**Kick-off: guide block for our size 20 profile rail**

Builders of small mills, lathes, routers and handling machines need a long, square guide block to carry a table along our size 20 rail. Four blocks on two rails make an axis. We plan 100,000 blocks a year.

**It must fit**
- Rail: 20 mm wide and 17.5 mm high. Its waist is 14 mm wide from 7.2 to 11.2 mm above the foot and flares below at 45 degrees. The head's sides are straight from 12.7 mm up. We will grind the running tracks to suit your block.
- Table: its face is 30 mm above the rail's foot and its side reference 12 mm from the rail's side, both within 0.03 mm. Four M5 screws on 32 x 50 mm need full thread down to 6 mm deep and are tightened to 8 N m.
- Grease nipple: M6 x 0.75 at either end, central, 6 mm below the table.

**Limits**
- 44 mm wide, at most 105 mm long and 0.5 kg, with 4 mm free above the machine bed.

**Duty**
- 5 kN down or up, or 3 kN to either side, for 5,000 km.
- One 40 kN downward crash load without harm to the running surfaces.
- Up to 3 m/s and 80 °C, among dust, chips and coolant. The machine supplies end stops.
- A greased, unloaded block moves with 15 N or less.

**Handling and service**
- Off its rail, the block must not shed pieces.
- It can be lubricated from either end, either side or through the table, at up to 5 bar, and every running track must be reached.
- Whatever keeps dirt out at the ends wears first. It must be replaceable without opening the running parts.

We are a linear-bearing works. Two shop limits: we cannot saw drawn profile into pieces this short, and our internal grinding reaches only six diameters deep.

---

## What 30 mm of height leaves

With the table 30 mm above the rail's foot, a 25.4 mm block leaves 4.6 mm over the bed. The rail's top then stands 12.9 mm above the block's underside. Within 44 mm of width, each leg must hold loaded tracks, a way back for the rolling parts, and screws.

Two loads govern: 5 kN over 5,000 km for life, and 40 kN once for the contacts.

## Carrying load both ways

| Option | Result |
|---|---|
| Plain sliding liner | At friction 0.1, 5 kN and 3 m/s make 1.5 kW of heat. Out. |
| Two ball rows, four-point grooves | As many balls carry a downward load, but under preload each ball turns about an axis 45 degrees from its contact normals, so every contact spins and rubs. |
| Four ball rows, two-point contact at 45 degrees | Balls roll without that spin. Upper rows take downward load, lower rows lift, and both rows of one side take side load. Chosen. |

The balls are 4 mm, 19 to a row. Two rows share a vertical load, so 40 kN gives 40,000 / (38 x cos 45°) = 1,490 N a ball, and 5 kN gives 186 N.

Static capacity goes with count times diameter squared. Rows of 25 balls of 3 mm would lose about a quarter of it. Balls of 5 mm need 5.4 mm return bores, which on the same centres would leave 0.01 mm of steel beside the screw seats.

The grooves have a radius of 2.04 mm, 0.51 of a ball. They fall away by 0.02 mm over the last 6 mm at each end, so that a ball takes up its load gradually.

The body is 77.3 mm long, which uses nearly the whole allowance of length and mass. Rows of 16 balls would make the block 12.1 mm shorter and about 71 g lighter, and would still last an estimated 8,800 km. But the standard rating formula gives them only 34 kN, 6 kN short of the crash load. Hence 19 balls.

## Getting the balls back

Each row returns through a 4.4 mm bore in the leg. Moulded liner tubes would run more quietly, but with 0.8 mm walls they need 6 mm bores, which break into the screw seats.

Level turns would put the two return bores of a leg 6 mm apart, with 1.6 mm of steel between them: no room for an M2.5 screw. Tilting the upper turn up and the lower one down by 12 degrees leaves 4.9 mm, and the screw goes there.

A circuit is 2 x 77.3 + 2π x 4 = 179.7 mm long. It takes 44 balls with 3.7 mm of slack, less than one more ball.

At 3 m/s the balls travel at 1.5 m/s. In a 4 mm turn, a 0.26 g ball presses outward with 0.15 N, so moulded plastic can turn it. The end cap forms the outside of the turns. A separate guide forms the inside, because one moulding with both could not leave its tool.

## Keeping balls in without the rail

Each row lies behind a slot between the body's steel nose and an acetal retainer. The slots are 3.6 mm (upper) and 3.3 mm (lower), so a 4 mm ball cannot drop through. The lower retainer has a foot between the body's leg and the bottom seal's steel strip, which stops it tipping.

At 80 °C the acetal outgrows the steel by about 77 x 0.0001 x 60 = 0.5 mm. The retainers have 0.4 mm of end play at each end.

## Grease in, dirt out

End and side ports meet a channel in the cap's inner face, which the body's end closes. It leads to a groove in each guide and through two 0.8 mm holes onto the balls. For oil from the table, a 0.5 mm skin in the cap's top seat is pierced, and a 4.5 x 1.5 mm O-ring, which is not supplied with the block, seals the joint.

At 5 bar, the roughly 130 mm² of channel, guide grooves and port push the cap off with about 65 N. Four screws at 0.1 N m hold about 800 N when new; what is left once the acetal has crept at 80 °C isn't known yet.

Rubber lips wipe the rail at both ends, bent by 0.25 mm. Two long lips close the gaps below. Estimated lip forces of 0.08 and 0.02 N/mm at friction 0.3 give about 1.2 N for each end seal and 0.6 N for each bottom seal.

Two screws in each cap sit behind the end seal and hold the cap alone. The seal comes off with the other two and the port plug, and the circuits stay closed.

## Pieces and how they are made

| Piece | Material | Process and what it asks |
|---|---|---|
| Body | 20MnCr5 | Forged, since drawn profile can't be sawn this short; milled, channel broached, carburised, ground. The raceways are 19 diameters deep, too far for internal grinding, so they are honed from the ground faces. One section throughout. |
| End cap | Acetal | Injection moulded with slides; pockets open along the pull; ports tapped |
| Return guide, retainers | Acetal | Injection moulded; no undercuts, gates clear of running faces |
| Seal plate | DC01 | Stamped; rounded corners |
| Seal strip | Spring steel | Stamped, phosphated for the bond |
| End seal, bottom seal | NBR | Moulded onto plate and strip; parting off the lip edges |
| Port plug | 23MnB4 | Cold headed, thread rolled, hardened |

Case-hardening steel lets threads and thin walls stay soft beside hard raceways.

Bought: 176 balls, eight M2.5 socket screws (four 8 mm, four 16 mm) and four M3 x 6 set screws for the side ports. Balls graded a few microns oversize set the preload.

## Building it on a dummy rail

1. Gauge the body and choose the ball grade.
2. Lay greased balls in the first cap's turns, put the guides over them, and screw the cap on.
3. Put the body on a mandrel of the rail's shape. Slide in the retainers and bottom seals.
4. Fill raceways and return bores with counted balls.
5. Fill the second cap, slide it along the mandrel over the tapered retainer tabs, and screw it on.
6. Centre the end seals on a master rail and fasten them. Fit the plugs.

## Check against the brief

| Target | Verdict |
|---|---|
| 44 mm wide, up to 105 mm long | Met: 44 and 104.3 mm over the screw heads |
| 4 mm over the bed | Met: 4.6 mm |
| 0.5 kg | Not shown: 0.496 kg without grease leaves 4 g for grease and tolerances. Greased blocks must be weighed, and the body lightened if they exceed the limit |
| Table at 30 mm and 12 mm, within 0.03 | Nominal sizes agree; tolerance to be tested |
| M5, full thread down to 6 mm | Met: threaded 7.2 mm deep, of which 1.2 mm is the tap's lead |
| Grease nipple M6 x 0.75 | Met: central port at either end, 25.4 - 19.4 = 6 mm below the table |
| Table joint, 5 kN up and 3 kN sideways | Met: four screws clamp 4 x 8 / (0.2 x 0.005) = 32 kN; friction at 0.15 holds 4.8 kN |
| 5,000 km at 5 kN | To be tested: an estimated 31 kN dynamic rating gives 50 x (31/5)³ = 11,900 km |
| 40 kN crash load | To be tested before release: from the 34 kN of 16 balls a row, the standard rating formula gives 34 x 19/16 = 40 kN for 19, with next to nothing in hand. It counts the balls on the relieved ends in full; their real share must be worked out. Contact pressure is estimated at 3,730 MPa against a usual limit of 4,200, which about 57 kN would reach |
| 3 m/s | To be tested |
| Dust, chips and coolant | Lips wipe the rail at the ends and below; how well they seal is to be tested |
| 15 N push | To be tested: the seals take about 3.6 N of it |
| 80 °C | Retainers keep end play; grease and rubber to be tested |
| Lubrication from ends, sides and table, every track | All four circuits are connected; shares to be tested, as the lower turns are estimated to get only about a third |
| No pieces shed off the rail | Slots are narrower than a ball; push-out force to be tested |
| End seals replaceable | Met: two screws and the port plug |

Weak spots still open: only 0.5 mm of steel remains between the M5 holes and the return bores, and beside the cap's locating seats, where the bores' chamfered mouths bring it down to 0.26 mm. These places are kept out of the carburising. Trial bodies must show that deep drilling and hardening leave them whole, or the return bores must move. The cap screws bear on acetal at about 20 MPa, so their torque must stay at 0.1 N m, with thread-locker. If a hot creep test finds them slack, they need steel sleeves, which aren't in the model.

design.py (build123d, millimetres) builds the pieces and their assembly, and ends with product, the parts list, where each made piece names the folder of its shop programs. Its other words: bodies: what moves as one, the first standing still; joins: how the copies of a body hold; joints: a tree, each at 0 in the pose drawn; followers: pushed along until they touch; order: each copy with the way it comes from, and how far; show: about six seconds of the product at work; comes_out: pulls right out; part_of: the larger machine; yearly: how many are made in a year; spec: the ratings, loads, sizes and flows of such a product.

FILE: design.py
"""Linear guide block, size 20, square and long, with four circuits of recirculating balls."""
from math import cos, degrees, radians, sin, tan

from build123d import *


# Rail 20, which the block runs on; heights count from the block's underside
RAIL_W, RAIL_H, RAIL_WAIST = 20, 17.5, 14
RAIL_FOOT = -4.6
RAIL_TOP = RAIL_FOOT + RAIL_H
WAIST_Z = 2.6  # below this the waist flares to the foot at 45 degrees
HEAD_RISE = 1.5  # of the underside of the rail's head, from waist to flank
RAIL_GAP = 0.3  # to body, caps and retainers
PLAY, SNUG = 0.1, 0.05  # a side: round strips and tabs, and round what lines up the balls' way

# Ball circuits
BALL_D = 4  # for preload the balls are graded a few microns over this
WAY_D = 4.4  # their way through turns and return bores
RACE_R = 0.51 * BALL_D
CROWN, CROWN_L = 0.02, 6  # the raceways fall away toward their ends, so that a ball takes up its load gradually
CONTACT = 45  # degrees, face to face
ROW_Y, MID_Z, ROW_DZ = RAIL_W / 2, 9.6, 3
TURN_R, TURN_TILT = 4, 12  # the circuits splay outward, to leave room for a screw between them
ROW_BALLS, BALL_PITCH = 19, 4.02  # in each straight
TURN_BALLS, TURN_STEP = 3, 61  # in each turn, degrees apart
TURN_Y = ROW_Y + TURN_R * cos(radians(TURN_TILT))
TURN_DZ = ROW_DZ + TURN_R * sin(radians(TURN_TILT))
CIRCUITS = [(side, level) for side in (1, -1) for level in (1, -1)]
ROWS = [(side * ROW_Y, MID_Z + level * ROW_DZ) for side, level in CIRCUITS]
BORES = [(side * (2 * TURN_Y - ROW_Y), MID_Z + level * (2 * TURN_DZ - ROW_DZ)) for side, level in CIRCUITS]

# Body
BODY_L, BODY_W, BODY_H = 77.3, 44, 25.4
BAND_H, RELIEF = 8, 0.4  # the reference band, and the step beside band and lands
MID_LAND, RELIEF_W = 8.5, 7.2
TOP_CHAMFER, FOOT_CHAMFER = 0.4, 1
MOUNT_X, MOUNT_Y, MOUNT_D = 50, 32, 5  # square block 20 long top, M5
MOUNT_PITCH, MOUNT_THREAD, MOUNT_DRILLED = 0.8, 7.2, 8.4  # 6 of full thread and a bottoming tap's lead; flat floor
MOUTH = 0.25  # chamfer of the holes
LEAD_IN = WAY_D / 2 + MOUTH  # radius of the mouths of the balls' way
DRILL_POINT, FLAT_POINT = 140, 180
CHANNEL_W, CHANNEL_H, CHANNEL_R = 19.4, 15.7, 0.5  # the raceways' shoulders reach past the balls' centres
REBATE_W, REBATE_H = 32, 2.5  # takes the bottom seals and the feet of the lower retainers

# End screws, M2.5, fitted with thread-locker
SCREW_D, SCREW_PITCH, HEAD_D, HEAD_H, SCREW_KEY = 2.5, 0.45, 4.5, 2.5, 2
SEAL_SCREW_L, CAP_SCREW_L = 16, 8
SCREW_THREAD, SCREW_DRILLED, SCREW_CLEAR = 7, 8, 2.7
SEAL_SCREW_Y = 19
CAP_SCREW_Y, CAP_SCREW_Z = 8.5, 21  # above the grease channel
SEAL_SCREWS = [(side * SEAL_SCREW_Y, MID_Z) for side in (1, -1)]
CAP_SCREWS = [(side * CAP_SCREW_Y, CAP_SCREW_Z) for side in (1, -1)]

# End cap
CAP_T, CAP_W, CAP_H, CAP_R = 9.5, 43, 24.6, 1
DRAFT = 0.5
PORT_Z, PORT_D, PORT_PITCH = BODY_H - 6, 6, 0.75  # end port, for a grease nipple M6 x 0.75
PORT_TAPPED = 8
SIDE_X, SIDE_Z, SIDE_MOUTH, SIDE_PLUG_Y = 6, 20, 3.8, 21.1  # side ports
SEAT_X, SEAT_D, SEAT_DEEP = 4.75, 7.5, 0.4  # top port, for an O-ring 4.5 x 1.5
PILOT_D, PILOT_DEEP = 1, 0.3  # its floor is pierced here if oil is fed from the table
DUCT_L, DUCT_TOP = 5.75, 23.4  # leads from under the pilot to the channel, over plug or nipple
SIDE_D, SIDE_PITCH, SIDE_PLUG_L, SIDE_KEY = 3, 0.5, 6, 1.5  # side plugs M3, fitted with sealant
SIDE_THREAD, SIDE_DEEP, SIDE_WAY = 7.2, 9, 2
BOSS_D, BOSS_H, BOSS_SEAT, BOSS_LEAD = 4.2, 0.8, 1, 0.2  # between the turns, which they line up with the bores
HEAD_ROOM, HEAD_FLOOR = 5, 3  # round and under the heads of the screws
OIL_Z, OIL_W, OIL_DEEP = 17.8, 1.6, 1.2
SCOOP_X, SCOOP_RAMP = 4.1, 60  # the tongues' blunt tips, and their ramps' degrees to the rail
CAP_WALL, CORE_DEEP, CORE_LOW, CORE_TOP = 1.3, 2, 3.1, 16.5  # coring of the legs
CORE_D, CORE_Y, CORE_Z, CORE_L = 2.8, 7, 16, 6  # coring of the bridge
CORNER_W, CORNER_H, CORNER_DEEP = 4.2, 5.4, 2.8  # coring of the upper corners

# Return guide
GUIDE_R, GUIDE_L = 2.6, 13
GUIDE_GROOVE, GUIDE_HOLE = 2, 0.8  # the small holes share the grease between the two turns
GUIDE_FLAT = 0.5  # off the flank toward the rail: room in the seat for the gate's vestige
KEY_W, KEY_Y = 2, 1.8  # a notch toward the return bores takes a rib of the cap: the guide seats one way only
GUIDES = [Pos(Z=MID_Z) * Rot(X=flip) * Pos(Y=TURN_Y) for flip in (0, 180)]

# Retainers
END_PLAY = 0.4  # at each shoulder and tip: acetal outgrows the steel by 0.5 in all at 80 C
KEEP_L = BODY_L - 2 * END_PLAY
TAB_L, NOSE_L, NOSE_TAPER = 3, 1, 20  # in the caps, with a tapered nose that finds its socket
TAB_W, TAB_T = 8, 1.4
TAB_Z = CHANNEL_H - PLAY - TAB_T / 2
WINDOW_L, WINDOW_W, WINDOW_R, WINDOW_PITCH = 28, 10.5, 3, 31
KEEP_TOP, KEEP_KNEE, KEEP_HEEL, FOOT_T = 6.5, 3.3, 8.5, 0.8
LUG_W, LUG_Z, LUG_CORNER = 1.5, 2.95, 0.85  # the tabs of the lower retainers

# End seal
SEAL_T, SEAL_W, SEAL_H = 3, 42.8, 24.5
NOTCH_W, NOTCH_Z, NOTCH_R = 11, 14.8, 4.5
# The lip leans outward and bends into a groove. Its corners are (x, gap to the rail)
LIP_HEEL, LIP_EDGE, LIP_LEAD, LIP_ROOT = (0, 1.2), (2.5, -0.25), (SEAL_T, 0.3), (1.8, 1.1)
LIP_GROOVE, LIP_FLOOR = 1.4, 0.8
PLATE_T, PLATE_RIM, PLATE_R, PLATE_HOLE = 1.5, 0.8, 0.8, 6.2
PLATE_GAP = 1.6  # to the rail

# Bottom seal
WIPER_L = BODY_L + 2 * CAP_T  # from one end seal to the other
RUBBER_T, BOND_W, WIPER_TIP, WIPER_GRIP = 0.8, 1.5, 0.4, 0.3
FLAP_L, FLAP_RAKE, FLAP_GRIP = 1.6, 60, 0.45
STRIP_L, STRIP_W, STRIP_T, STRIP_R = 95.7, 3, 0.6, 1
STRIP_Y, STRIP_Z = 11.7, 1  # its inner lower edge
FLAP_Y = REBATE_W / 2 + FLAP_GRIP - STRIP_Y - FLAP_L * cos(radians(FLAP_RAKE))
FLAP = Pos(FLAP_Y, STRIP_Z - RUBBER_T) * Rot(Z=FLAP_RAKE)

# Port plug
PLUG_D, PLUG_H, PLUG_R, PLUG_KEY = 8.5, 2.3, 1.5, 3
PLUG_L, PLUG_NECK, PLUG_SOCKET, PLUG_POINT = 8, 5.5, 2, 0.4
NECK_L = 1.5 * PORT_PITCH

LOW = (Align.CENTER, Align.MIN)
ABOVE, BELOW = (Align.CENTER, Align.CENTER, Align.MIN), (Align.CENTER, Align.CENTER, Align.MAX)


def groove_centres(outward, more=0):
    """Centres of the arcs that the balls touch at the contact angle: +1 the rail's, -1 the body's."""
    shift = outward * (RACE_R - BALL_D / 2) + more
    dy, dz = shift * cos(radians(CONTACT)), shift * sin(radians(CONTACT))
    return [(side * (ROW_Y + dy), MID_Z + level * (ROW_DZ + dz)) for side, level in CIRCUITS]


def circuit(side, level):
    """The middle of a circuit, which lies in the xy plane of this place with its raceway toward -y."""
    return Location((0, side * TURN_Y, MID_Z + level * TURN_DZ), (90 - side * (90 - level * TURN_TILT), 0, 0))


def rail_section(gap):
    """The section of rail 20, grown by a gap. Beyond the running gap its grooves move out and keep their radius."""
    flank, waist, row, close = RAIL_W / 2, RAIL_WAIST / 2, MID_Z - ROW_DZ, min(gap, RAIL_GAP)
    with BuildSketch() as rail:
        Polygon((0, RAIL_FOOT), (flank, RAIL_FOOT), (flank, WAIST_Z - flank + waist), (waist, WAIST_Z),
                (waist, row), (flank, row + HEAD_RISE), (flank, RAIL_TOP), (0, RAIL_TOP), align=None)
        mirror(about=Plane.YZ)
        offset(amount=gap, kind=Kind.INTERSECTION)
        with Locations(groove_centres(1, gap - close)):
            Circle(RACE_R - close, mode=Mode.SUBTRACT)
    return rail.sketch


def channel_section():
    """The body's channel and seal rebates. Square block 20."""
    with BuildSketch() as channel:
        RectangleRounded(CHANNEL_W, 2 * CHANNEL_H, CHANNEL_R)
        RectangleRounded(REBATE_W, 2 * REBATE_H, CHANNEL_R)
        with Locations((0, MID_Z)):
            Rectangle(RAIL_W + 2 * RAIL_GAP, 2 * ROW_DZ)
    return channel.sketch


def raceway_profile():
    """A raceway's (radius, x), crowned at both ends."""
    end = BODY_L / 2
    return [(RACE_R + CROWN, -end), (RACE_R, CROWN_L - end), (RACE_R, end - CROWN_L), (RACE_R + CROWN, end)]


def raceway():
    with BuildPart() as room:
        with BuildSketch():
            Polygon((BODY_L / 2, 0), (-BODY_L / 2, 0), *[(x, r) for r, x in raceway_profile()], align=None)
        revolve(axis=Axis.X)
    return room.part


def drill_point(d, angle):
    return d / 2 * tan(radians(90 - angle / 2))


def tapped_hole(d, pitch, thread, drilled, point):
    """The room of a blind tapped hole below the origin, with its chamfer and drill point."""
    core = (d - pitch) / 2
    with BuildPart() as hole:
        with BuildSketch(Plane.XZ):
            Polygon((0, 0), (0, -drilled - drill_point(2 * core, point)), (core, -drilled), (core, -thread),
                    (d / 2, -thread), (d / 2, -MOUTH), (d / 2 + MOUTH, 0), align=None)
        revolve()
    return hole.part


def make_body():
    channel, race = channel_section(), raceway()
    mount_hole = tapped_hole(MOUNT_D, MOUNT_PITCH, MOUNT_THREAD, MOUNT_DRILLED, FLAT_POINT)
    screw_hole = tapped_hole(SCREW_D, SCREW_PITCH, SCREW_THREAD, SCREW_DRILLED, DRILL_POINT)
    with BuildPart() as body:
        with BuildSketch(Plane.YZ) as section:
            Rectangle(BODY_W - 2 * RELIEF, BODY_H, align=LOW)
            with Locations((0, BODY_H - BAND_H)):
                Rectangle(BODY_W, BAND_H, align=LOW)
            chamfer(section.vertices().group_by(Axis.Y)[-1], TOP_CHAMFER)
            chamfer(section.vertices().group_by(Axis.Y)[0], FOOT_CHAMFER)
            with Locations((0, BODY_H - RELIEF)), GridLocations(MID_LAND + RELIEF_W, 0, 2, 1):
                Rectangle(RELIEF_W, RELIEF, align=LOW, mode=Mode.SUBTRACT)
            add(channel, mode=Mode.SUBTRACT)
        extrude(amount=BODY_L / 2, both=True)
        with Locations([(0, y, z) for y, z in groove_centres(-1)]):
            add(race, mode=Mode.SUBTRACT)
        with Locations((0, 0, BODY_H)), GridLocations(MOUNT_X, MOUNT_Y, 2, 2):
            add(mount_hole, mode=Mode.SUBTRACT)
        with Locations(Plane.YZ.offset(BODY_L / 2), Plane.YZ.rotated((0, 0, 180)).offset(BODY_L / 2)):
            with Locations(BORES):
                CounterSinkHole(WAY_D / 2, LEAD_IN, BODY_L, counter_sink_angle=90)
            with Locations(ROWS):  # lead-in of the raceways
                Cone(0, LEAD_IN, LEAD_IN, align=BELOW, mode=Mode.SUBTRACT)
            with Locations(SEAL_SCREWS + CAP_SCREWS):
                add(screw_hole, mode=Mode.SUBTRACT)
            with Locations(SEAL_SCREWS):
                Hole(BOSS_D / 2, BOSS_SEAT)
    return body.part


def turning_pocket():
    with BuildPart() as pocket:
        with BuildSketch(Plane.XZ):
            SlotCenterToCenter(2 * TURN_R, WAY_D)
            split(bisect_by=Plane.YZ)
        revolve()
    return pocket.part


def scoop_reliefs():
    """The tongues in the rail's grooves are cut back. The ledges beside them lift a ball over the tip, onto a ramp."""
    gap = RAIL_GAP + PLAY
    with BuildPart() as reliefs:
        Box(2 * SCOOP_X, CAP_W, 2 * CAP_H)
        with Locations([circuit(*c) * Rot(Z=SCOOP_RAMP) * Pos(Y=-TURN_R) * Rot(Y=90) for c in CIRCUITS]):
            Cylinder(WAY_D / 2 - SNUG, 2 * TURN_R, align=BELOW)
        with BuildSketch(Plane.YZ), Locations((0, KEEP_TOP)):
            Rectangle(RAIL_W + 2 * gap, RAIL_TOP + gap - KEEP_TOP, align=LOW)
        extrude(amount=CAP_T, taper=DRAFT, mode=Mode.INTERSECT)
    return reliefs.part


def lug_section(play=0):
    with BuildSketch() as lug:
        with Locations((CHANNEL_W / 2 - PLAY - LUG_W / 2, LUG_Z)):
            Rectangle(LUG_W, LUG_W)
        chamfer(lug.vertices().sort_by_distance((0, 0, 0))[0], LUG_CORNER)
        offset(amount=play, kind=Kind.INTERSECTION)
    return lug.sketch


def cap_blank():
    rail = rail_section(RAIL_GAP)
    with BuildPart() as blank:
        with BuildSketch(Plane.YZ):
            RectangleRounded(CAP_W, CAP_H, CAP_R, align=LOW)
            add(rail, mode=Mode.SUBTRACT)
            # Slots for the bottom seals
            Rectangle(2 * (STRIP_Y + BOND_W + 2 * PLAY), STRIP_Z + PLAY, align=LOW, mode=Mode.SUBTRACT)
            with Locations((0, STRIP_Z - PLAY)), GridLocations(2 * STRIP_Y + STRIP_W, 0, 2, 1):
                Rectangle(STRIP_W + 2 * PLAY, STRIP_T + 2 * PLAY, align=LOW, mode=Mode.SUBTRACT)
        extrude(amount=CAP_T)
        draft(blank.faces().filter_by(Axis.X, reverse=True), Plane.YZ, DRAFT)
    return blank.part


def guide_blank(play=0):
    """A half cylinder with the notch for the key."""
    with BuildPart() as blank:
        Cylinder(GUIDE_R + play, GUIDE_L + 2 * play)
        split(bisect_by=Plane.YZ)
        with Locations((0, KEY_Y + play + GUIDE_R / 2, 0)):
            Box(2 * GUIDE_R, GUIDE_R, KEY_W - 2 * play, mode=Mode.SUBTRACT)
    return blank.part


def make_end_cap(tapped=True):
    blank, pocket, reliefs = cap_blank(), turning_pocket(), scoop_reliefs()
    seat, socket = guide_blank(SNUG), lug_section(SNUG)
    core_y = RAIL_W / 2 + RAIL_GAP + CAP_WALL
    with BuildPart() as cap:
        add(blank)
        # Coring
        with BuildSketch(Plane.YZ.offset(CAP_T)) as coring:
            with Locations((core_y, CORE_LOW)):
                Rectangle(CAP_W / 2 - CAP_WALL - core_y, CORE_TOP - CORE_LOW, align=Align.MIN)
            with Locations((CAP_W / 2, MID_Z)):
                SlotCenterToCenter(CAP_W - 2 * SEAL_SCREW_Y, SCREW_CLEAR + 2 * CAP_WALL, mode=Mode.SUBTRACT)
            fillet(coring.vertices() - coring.edges().filter_by(GeomType.CIRCLE).vertices(), CAP_R / 2)
            mirror(about=Plane.YZ)
        extrude(amount=-CORE_DEEP, mode=Mode.SUBTRACT)
        with Locations(Plane.YZ.offset(CAP_T)), Locations((CORE_Y, CORE_Z), (-CORE_Y, CORE_Z)):
            Hole(CORE_D / 2, CORE_L)
        with BuildSketch(Plane.YZ), Locations((0, CAP_H - CAP_WALL - CORNER_H / 2)):
            with GridLocations(CAP_W - 2 * CAP_WALL - CORNER_W, 0, 2, 1):
                RectangleRounded(CORNER_W, CORNER_H, CAP_R / 2)
        extrude(amount=CORNER_DEEP, mode=Mode.SUBTRACT)
        # Turning pockets, which run out in scoops at the rail, and seats of the return guides
        with Locations([circuit(*c) for c in CIRCUITS]):
            add(pocket, rotation=(0, 0, 180), mode=Mode.SUBTRACT)
        add(reliefs, mode=Mode.SUBTRACT)
        with Locations(GUIDES):
            add(seat, mode=Mode.SUBTRACT)
        with Locations(Plane.YZ), Locations(BORES):  # lead-in from the return bores
            Cone(LEAD_IN, 0, LEAD_IN, align=ABOVE, mode=Mode.SUBTRACT)
        # Grease channel, from the end port and the side ports down to the guides
        with BuildSketch(Plane.YZ):
            with Locations((0, OIL_Z)):
                Rectangle(2 * TURN_Y, OIL_W)
            with Locations((TURN_Y, MID_Z), (-TURN_Y, MID_Z)):
                Rectangle(OIL_W, SIDE_Z - MID_Z, align=LOW)
        extrude(amount=OIL_DEEP, mode=Mode.SUBTRACT)
        # Sockets for the retainers
        with BuildSketch(Plane.YZ):
            add(socket)
            mirror(about=Plane.YZ)
            with Locations((0, TAB_Z)):
                Rectangle(TAB_W + 2 * PLAY, TAB_T + 2 * PLAY)
        extrude(amount=TAB_L + END_PLAY, mode=Mode.SUBTRACT)
        # Locating bosses
        with BuildSketch(Plane.YZ), Locations(SEAL_SCREWS):
            Circle(BOSS_D / 2 - SNUG)
        extrude(amount=-BOSS_H)
        chamfer(cap.edges().group_by(Axis.X)[0], BOSS_LEAD)
        # Screw holes and the end port
        with Locations(Plane.YZ.offset(CAP_T)):
            with Locations(SEAL_SCREWS):
                Hole(SCREW_CLEAR / 2)
            with Locations(CAP_SCREWS):
                CounterBoreHole(SCREW_CLEAR / 2, HEAD_ROOM / 2, CAP_T - HEAD_FLOOR)
            with Locations((0, PORT_Z)):
                Hole((PORT_D - PORT_PITCH) / 2)
                if tapped:
                    Hole(PORT_D / 2, PORT_TAPPED)
        # Side ports and their passages to the channel
        with Locations([Plane((SIDE_X, side * CAP_W / 2, SIDE_Z), z_dir=(0, side, 0)) for side in (1, -1)]):
            Hole((SIDE_D - SIDE_PITCH) / 2, SIDE_DEEP)
            if tapped:
                CounterSinkHole(SIDE_D / 2, SIDE_MOUTH / 2, SIDE_THREAD, counter_sink_angle=90)
        with Locations(Plane.YZ), Locations((TURN_Y, SIDE_Z), (-TURN_Y, SIDE_Z)):
            Hole(SIDE_WAY / 2, SIDE_X)
        # Top port and its duct
        with Locations((SEAT_X, 0, CAP_H)):
            CounterBoreHole(PILOT_D / 2, SEAT_D / 2, SEAT_DEEP, SEAT_DEEP + PILOT_DEEP)
        with BuildSketch(Plane.YZ), Locations((0, PORT_Z)):
            RectangleRounded(OIL_W, DUCT_TOP - PORT_Z, OIL_W / 4, align=LOW)
        extrude(amount=DUCT_L, taper=DRAFT, mode=Mode.SUBTRACT)
    return cap.part


def make_return_guide():
    blank = guide_blank()
    with BuildPart() as guide:
        add(blank)
        split(bisect_by=Plane.ZX.offset(GUIDE_FLAT - GUIDE_R))
        Hole(GUIDE_GROOVE / 2)
        with Locations([Pos(0, -TURN_Y, -MID_Z) * circuit(1, level) for level in (1, -1)]):
            Torus(TURN_R, WAY_D / 2, rotation=(0, 0, 180), mode=Mode.SUBTRACT)
            with Locations(Pos(Y=TURN_R) * Rot(Y=90)):  # lead-in from the return bore
                Cone(LEAD_IN, 0, LEAD_IN, align=ABOVE, mode=Mode.SUBTRACT)
        with Locations(Plane.YZ), GridLocations(0, 2 * TURN_DZ, 1, 2):
            Hole(GUIDE_HOLE / 2)
    return guide.part


def make_upper_retainer():
    with BuildPart() as frame:
        with BuildSketch(Plane.YZ):
            with Locations((0, RAIL_TOP + RAIL_GAP)):
                Rectangle(CHANNEL_W - 2 * CHANNEL_R, CHANNEL_H - PLAY - RAIL_TOP - RAIL_GAP, align=LOW)
            with Locations(ROWS):
                Circle(WAY_D / 2, mode=Mode.SUBTRACT)
        extrude(amount=KEEP_L / 2)
        with BuildSketch(Plane.YZ), Locations((0, TAB_Z)):
            Rectangle(TAB_W, TAB_T)
        extrude(amount=BODY_L / 2 + TAB_L - NOSE_L)
        extrude(frame.faces().sort_by(Axis.X)[-1], NOSE_L, taper=NOSE_TAPER)
        with BuildSketch(), Locations((WINDOW_PITCH / 2, 0)):
            RectangleRounded(WINDOW_L, WINDOW_W, WINDOW_R)
        extrude(amount=CHANNEL_H, mode=Mode.SUBTRACT)
        mirror(about=Plane.YZ)
    return frame.part


def make_lower_retainer():
    """Its foot lies between the body's leg and the seal strip, so that the balls can't tip it."""
    inner, outer, toe = RAIL_WAIST / 2 + RAIL_GAP, CHANNEL_W / 2 - PLAY, STRIP_Y + STRIP_W
    sole, instep, lug = REBATE_H - SNUG - FOOT_T, REBATE_H - SNUG, lug_section()
    with BuildPart() as strip:
        with BuildSketch(Plane.YZ):
            Polygon((inner + SNUG, KEEP_TOP), (inner, KEEP_KNEE), (KEEP_HEEL, sole), (toe, sole),
                    (toe, instep), (outer, instep), (outer, KEEP_TOP), align=None)
            with Locations(ROWS):
                Circle(WAY_D / 2, mode=Mode.SUBTRACT)
        extrude(amount=KEEP_L / 2)
        with BuildSketch(Plane.YZ):
            add(lug)
        extrude(amount=BODY_L / 2 + TAB_L - NOSE_L)
        extrude(strip.faces().sort_by(Axis.X)[-1], NOSE_L, taper=NOSE_TAPER)
        mirror(about=Plane.YZ)
    return strip.part


def plate_outline():
    """Corners (y, z, radius): round the rail, and into the slots of the screws."""
    inner, side, top, slot = RAIL_W / 2 + PLATE_GAP, SEAL_W / 2 - PLATE_RIM, SEAL_H - PLATE_RIM, SCREW_CLEAR / 2
    half = [(inner, RAIL_TOP + PLATE_GAP, PLATE_R), (inner, PLATE_RIM, PLATE_R), (side, PLATE_RIM, PLATE_R),
            (side, MID_Z - slot, PLATE_R), (SEAL_SCREW_Y - slot, MID_Z - slot, SCREW_D / 2),
            (SEAL_SCREW_Y - slot, MID_Z + slot, SCREW_D / 2), (side, MID_Z + slot, PLATE_R), (side, top, PLATE_R)]
    return half + [(-y, z, r) for y, z, r in reversed(half)]


def make_seal_plate():
    with BuildPart() as plate:
        with BuildSketch(Plane.YZ) as outline:
            Polygon(*[(y, z) for y, z, _ in plate_outline()], align=None)
            for y, z, r in plate_outline():
                fillet(outline.vertices().sort_by_distance((y, z, 0))[0], r)
        extrude(amount=PLATE_T)
        with Locations(Plane.YZ), Locations((0, PORT_Z)):
            Hole(PLATE_HOLE / 2)
    return plate.part


def round_rail(*corners):
    """The room round the rail that tapers from one (x, gap) to the next."""
    sections = [Plane.YZ.offset(x) * rail_section(gap) for x, gap in corners]
    with BuildPart() as room:
        loft(sections, ruled=True)
    return room.part


def make_end_seal():
    opening, lip = round_rail(LIP_HEEL, LIP_EDGE, LIP_LEAD), round_rail(LIP_ROOT, LIP_LEAD)
    groove, rail, plate = rail_section(LIP_GROOVE), rail_section(0), make_seal_plate()
    with BuildPart() as seal:
        with BuildSketch(Plane.YZ):
            RectangleRounded(SEAL_W, SEAL_H, CAP_R, align=LOW)
            with Locations((0, NOTCH_Z)):
                RectangleRounded(NOTCH_W, SEAL_H, NOTCH_R, align=LOW, mode=Mode.SUBTRACT)
        extrude(amount=SEAL_T)
        # Lip
        with BuildSketch(Plane.YZ.offset(LIP_ROOT[0])):
            add(groove)
        extrude(amount=SEAL_T, mode=Mode.SUBTRACT)
        add(lip)
        add(opening, mode=Mode.SUBTRACT)
        split(bisect_by=Plane.XY)
        # A thin floor closes the room behind the lip, up to the bottom seals
        with BuildSketch(Plane.YZ):
            Rectangle(REBATE_W, LIP_FLOOR, align=LOW)
            add(rail, mode=Mode.SUBTRACT)
        extrude(amount=(LIP_ROOT[0] + SEAL_T) / 2)
        # Recesses in which the screws bear on the plate
        with BuildSketch(Plane.YZ.offset(PLATE_T)), Locations((0, MID_Z)), GridLocations(SEAL_W, 0, 2, 1):
            SlotCenterToCenter(SEAL_W - 2 * SEAL_SCREW_Y, HEAD_ROOM)
        extrude(amount=SEAL_T, mode=Mode.SUBTRACT)
        with BuildSketch(Plane.YZ), Locations(SEAL_SCREWS):
            Rectangle(SEAL_W - 2 * (PLATE_RIM + SEAL_SCREW_Y), HEAD_D)
        extrude(amount=PLATE_T, mode=Mode.SUBTRACT)
        add(plate, mode=Mode.SUBTRACT)
    return seal.part


def make_seal_strip():
    with BuildPart() as strip:
        with BuildSketch(Plane.XY.offset(STRIP_Z)):
            RectangleRounded(STRIP_L, STRIP_W, STRIP_R, align=LOW)
        extrude(amount=STRIP_T)
    return strip.part


def make_bottom_seal():
    low = STRIP_Z - RUBBER_T
    tip = RAIL_WAIST / 2 + WAIST_Z - low - WIPER_GRIP - STRIP_Y
    with BuildPart() as seal:
        with BuildSketch(Plane.YZ):  # the lip wipes the rail's flare
            Polygon((tip, low), (BOND_W, low), (BOND_W, STRIP_Z), (tip + RUBBER_T, STRIP_Z), (tip, low + WIPER_TIP), align=None)
        extrude(amount=WIPER_L / 2, both=True)
        with BuildSketch(Plane.YZ):  # the flap presses on the wall of the body's rebate, from cap to cap
            with Locations((0, low)):
                Rectangle(FLAP_Y, RUBBER_T, align=Align.MIN)
            with Locations(FLAP):
                Rectangle(FLAP_L, RUBBER_T, align=Align.MIN)
        extrude(amount=BODY_L / 2, both=True)
    return seal.part


def make_port_plug():
    with BuildPart() as plug:
        with BuildSketch():
            Circle(PLUG_D / 2)
        extrude(amount=PLUG_H)
        fillet(plug.edges().sort_by(Axis.Z)[-1], PLUG_R)
        with BuildSketch():
            Circle(PLUG_NECK / 2)
        extrude(amount=-NECK_L)
        with BuildSketch(Plane.XY.offset(-NECK_L)):
            Circle(PORT_D / 2)
        extrude(amount=NECK_L - PLUG_L)
        chamfer(plug.edges().sort_by(Axis.Z)[0], PLUG_POINT)
        with BuildSketch(Plane.XY.offset(PLUG_H)):
            RegularPolygon(PLUG_KEY / 2, 6, major_radius=False)
        extrude(amount=-PLUG_SOCKET, mode=Mode.SUBTRACT)
    return plug.part


def make_screw(length):
    """ISO 4762 M2.5."""
    with BuildPart() as screw:
        with BuildSketch():
            Circle(HEAD_D / 2)
        extrude(amount=HEAD_H)
        with BuildSketch():
            Circle(SCREW_D / 2)
        extrude(amount=-length)
        rims = screw.edges().sort_by(Axis.Z)
        chamfer([rims[0], rims[-1]], SCREW_D / 10)
        with BuildSketch(Plane.XY.offset(HEAD_H)):
            RegularPolygon(SCREW_KEY / 2, 6, major_radius=False)
        extrude(amount=-HEAD_H / 2, mode=Mode.SUBTRACT)
    return screw.part


def make_side_plug():
    """ISO 4026 M3 x 6."""
    with BuildPart() as plug:
        with BuildSketch():
            Circle(SIDE_D / 2)
        extrude(amount=-SIDE_PLUG_L)
        chamfer(plug.edges().sort_by(Axis.Z)[0], SIDE_D / 8)
        with BuildSketch():
            RegularPolygon(SIDE_KEY / 2, 6, major_radius=False)
        extrude(amount=-0.4 * SIDE_PLUG_L, mode=Mode.SUBTRACT)
    return plug.part


def make_ball():
    with BuildPart() as ball:
        Sphere(BALL_D / 2)
    return ball.part


def ball_places(side, level):
    """The balls of a circuit in their order: raceway, turn at +x, return bore, turn at -x."""
    straight = [Pos((i - (ROW_BALLS - 1) / 2) * BALL_PITCH, -TURN_R) for i in range(ROW_BALLS)]
    turn = [Pos(X=BODY_L / 2) * Rot(Z=(i - (TURN_BALLS - 1) / 2) * TURN_STEP) * Pos(X=TURN_R) for i in range(TURN_BALLS)]
    return [circuit(side, level) * Rot(Z=half) * place for half in (0, 180) for place in straight + turn]


if __name__ == "__main__":
    body, cap, guide, ball = make_body(), make_end_cap(), make_return_guide(), make_ball()
    upper, lower = make_upper_retainer(), make_lower_retainer()
    plate, seal, strip, wiper = make_seal_plate(), make_end_seal(), make_seal_strip(), make_bottom_seal()
    seal_screw, cap_screw = make_screw(SEAL_SCREW_L), make_screw(CAP_SCREW_L)
    port_plug, side_plug = make_port_plug(), make_side_plug()
    halves = [Rot(Z=180), Rot()]
    ends = [half * Pos(BODY_L / 2, 0, 0) for half in halves]
    sides = (1, -1)
    out = Rot(Y=90)
    assembly = Compound(children=[
        Location() * body,  # Body-1
        *[end * cap for end in ends],  # End cap
        *[end * place * guide for end in ends for place in GUIDES],  # Return guide
        Location() * upper,  # Upper retainer-1
        *[half * lower for half in halves],  # Lower retainer
        *[half * Pos(0, STRIP_Y, 0) * strip for half in halves],  # Seal strip
        *[half * Pos(0, STRIP_Y, 0) * wiper for half in halves],  # Bottom seal
        *[end * Pos(CAP_T, 0, 0) * plate for end in ends],  # Seal plate
        *[end * Pos(CAP_T, 0, 0) * seal for end in ends],  # End seal
        *[end * Pos(HEAD_FLOOR, y, z) * out * cap_screw for end in ends for y, z in CAP_SCREWS],  # Cap screw
        *[end * Pos(CAP_T + PLATE_T, y, z) * out * seal_screw for end in ends for y, z in SEAL_SCREWS],  # Seal screw
        *[end * Pos(CAP_T + PLATE_T, 0, PORT_Z) * out * port_plug for end in ends],  # Port plug
        *[end * Pos(SIDE_X, s * SIDE_PLUG_Y, SIDE_Z) * Rot(X=-90 * s) * side_plug for end in ends for s in sides],  # Side plug
        *[place * ball for c in CIRCUITS for place in ball_places(*c)],  # Ball
    ])


def copies(name, first, count):
    return [f"{name}-{first + i}" for i in range(count)]


def put(names, way, travel):
    return {"put": names, "from": [way, 0, 0], "travel": travel}


def filled_cap(n, way):
    """A cap with greased balls in its turns, the deepest first, and the guides over them, screwed to the body."""
    steps = [{"put": [f"End cap-{n}"]}]
    steps += [put([ring[(HALF if way > 0 else 0) - 1 - i] for ring in RINGS], -way, 12) for i in (1, 0, 2)]
    steps += [put(copies("Return guide", 2 * n - 1, 2), -way, 10)]
    return [{"group": f"cap {n}", "steps": steps}, put([f"@cap {n}"], way, 15),
            put(copies("Cap screw", 2 * n - 1, 2), way, 20)]


def bonded(name, insert, rubber, way):
    return {"group": name, "steps": [{"put": [insert]}, {"put": [rubber], "from": way, "travel": 8}]}


ENDS = [(1, -1), (2, 1)]
LENGTH = BODY_L + 2 * (CAP_T + PLATE_T + HEAD_H)
PORT_THREAD = {"d": PORT_D, "pitch": PORT_PITCH}
UNPLUG = 360 * PLUG_L / PORT_PITCH  # opens a port for greasing
HALF = ROW_BALLS + TURN_BALLS
RINGS = [copies("Ball", 1 + 2 * HALF * n, 2 * HALF) for n in range(len(CIRCUITS))]
RUN = BALL_PITCH / 2
SWING = degrees(RUN / TURN_R)

# Each circuit is two straights and two turns of balls that push one another round. In the turns they are loose but captive.
# Every ball rolls by itself, and it is the rail that drives the raceways' balls and these the turns
ball_bodies, ball_joints, pushes = {}, [], []
for n, ring in enumerate(RINGS, 1):
    for half, (straight, turn) in enumerate([(f"raceway {n}", f"right turn {n}"), (f"return {n}", f"left turn {n}")]):
        frame = circuit(*CIRCUITS[n - 1]) * Rot(Z=180 * half)
        first, last = half * HALF, half * HALF + ROW_BALLS - 1
        ball_bodies |= {straight: ring[first:last + 1], turn: ring[last + 1:first + HALF]}
        ball_joints += [
            {"name": straight, "type": "slide", "on": "block", "moves": straight, "range": [-RUN, RUN],
             "at": (frame * Pos(Y=-TURN_R)).position, "axis": frame.x_axis.direction},
            {"name": turn, "type": "hinge", "on": "block", "moves": turn, "slack": True,
             "at": (frame * Pos(X=BODY_L / 2)).position, "axis": frame.z_axis.direction}]
        pushes += [{"joint": straight, "pushed": True, "between": [ring[i], ring[i + way]]} for i, way in ((first, -1), (last, 1))]
TURNS = [joint["name"] for joint in ball_joints if joint["type"] == "hinge"]

product = {
    "name": "Linear guide block, size 20, square, long",
    "yearly": 100000,
    "part_of": "linear axis of a machine, on a size 20 profile rail",
    "pieces": {
        "Body": {"folder": "body", "material": "case-hardening steel 20MnCr5", "finish": "ground steel"},
        "End cap": {"folder": "end_cap", "material": "acetal (POM)", "finish": "#3a9a52 plastic",
                    "threads": [{"male": False, **PORT_THREAD, "from": (CAP_T, 0, PORT_Z), "to": (CAP_T - PORT_TAPPED, 0, PORT_Z)}]},
        "Return guide": {"folder": "return_guide", "material": "acetal (POM)", "finish": "black plastic"},
        "Upper retainer": {"folder": "upper_retainer", "material": "acetal (POM)", "finish": "black plastic"},
        "Lower retainer": {"folder": "lower_retainer", "material": "acetal (POM)", "finish": "black plastic"},
        "Seal plate": {"folder": "seal_plate", "material": "steel DC01", "finish": "blackened steel"},
        "End seal": {"folder": "end_seal", "material": "rubber NBR", "finish": "#d2343a rubber"},
        "Seal strip": {"folder": "seal_strip", "material": "spring steel", "finish": "blackened steel"},
        "Bottom seal": {"folder": "bottom_seal", "material": "rubber NBR", "finish": "black rubber"},
        "Port plug": {"folder": "port_plug", "material": "bolt steel 23MnB4", "finish": "blackened steel",
                      "threads": [{"male": True, **PORT_THREAD, "from": (0, 0, -NECK_L), "to": (0, 0, -PLUG_L)}]},
        "Ball": {"bought": f"BALL {BALL_D}"},
        "Cap screw": {"bought": f"ISO4762 M{SCREW_D}x{CAP_SCREW_L}", "finish": "blackened steel"},
        "Seal screw": {"bought": f"ISO4762 M{SCREW_D}x{SEAL_SCREW_L}", "finish": "blackened steel"},
        "Side plug": {"bought": f"ISO4026 M{SIDE_D}x{SIDE_PLUG_L}", "finish": "blackened steel"},
    },
    "bodies": {"block": ["Body-1"], "plug 1": ["Port plug-1"], "plug 2": ["Port plug-2"], **ball_bodies},
    "joints": [*ball_joints,
               *[{"name": f"unplug {n}", "type": "screw", "on": "block", "moves": f"plug {n}", "at": [way * LENGTH / 2, 0, PORT_Z],
                  "axis": [way, 0, 0], "pitch": PORT_PITCH, "range": [0, UNPLUG], "comes_out": True} for n, way in ENDS]],
    "followers": pushes,
    "show": [*[{"move": dict.fromkeys(TURNS, to), "seconds": 1} for to in (SWING, -SWING, SWING, -SWING, 0)],
             *[{"move": {"unplug 1": to}, "seconds": 0.8} for to in (UNPLUG, 0)]],
    # The thread-locker on the end screws and the sealant on the side plugs are not listed
    "joins": [[f"{moulded}-{n}", f"{metal}-{n}", "overmould"] for n in (1, 2)
              for moulded, metal in (("End seal", "Seal plate"), ("Bottom seal", "Seal strip"))],
    # The block is built on a mandrel of the rail's shape, which holds retainers and bottom seals to the body and guides the caps.
    # The rubbers are not slid onto their plates and strips but moulded on them
    "order": [
        {"put": ["Body-1"]},
        *filled_cap(1, -1),
        put(["Upper retainer-1", "Lower retainer-1", "Lower retainer-2"], 1, LENGTH),
        *[step for n in (1, 2) for step in (
            bonded(f"bottom seal {n}", f"Seal strip-{n}", f"Bottom seal-{n}", [0, 0, -1]),
            put([f"@bottom seal {n}"], 1, LENGTH))],
        *[put([ring[k] for ring in RINGS for k in (i, -TURN_BALLS - 1 - i)], 1, LENGTH) for i in range(ROW_BALLS)],
        *filled_cap(2, 1),
        *[step for n, way in ENDS for step in (
            bonded(f"end seal {n}", f"Seal plate-{n}", f"End seal-{n}", [way, 0, 0]),
            put([f"@end seal {n}"], way, 10),
            put(copies("Seal screw", 2 * n - 1, 2) + [f"Port plug-{n}"], way, 25))],
        {"put": ["Side plug-1", "Side plug-4"], "from": [0, -1, 0], "travel": 10},
        {"put": ["Side plug-2", "Side plug-3"], "from": [0, 1, 0], "travel": 10},
    ],
    "spec": {"size": [LENGTH, BODY_W, BODY_H], "grams": 496,
             "mates": [["Body-1", "square block 20"], ["Body-1", "square block 20 long top"],
                       ["End cap-1", "M6x0.75"], ["End cap-2", "M6x0.75"]],
             "loads": [{"on": "Body-1", "newtons": 56950, "way": [0, 0, -1]}],
             "flows": [{"of": "grease", "bar": 5, "in": [BODY_L / 2 + x, 0, z],
                        "out": [BODY_L / 2 + TURN_R - WAY_D / 2, side * TURN_Y, MID_Z + level * TURN_DZ]}
                       for x, z in ((OIL_DEEP, PORT_Z), (SEAT_X, DUCT_TOP - PILOT_D / 2)) for side, level in CIRCUITS]},
}
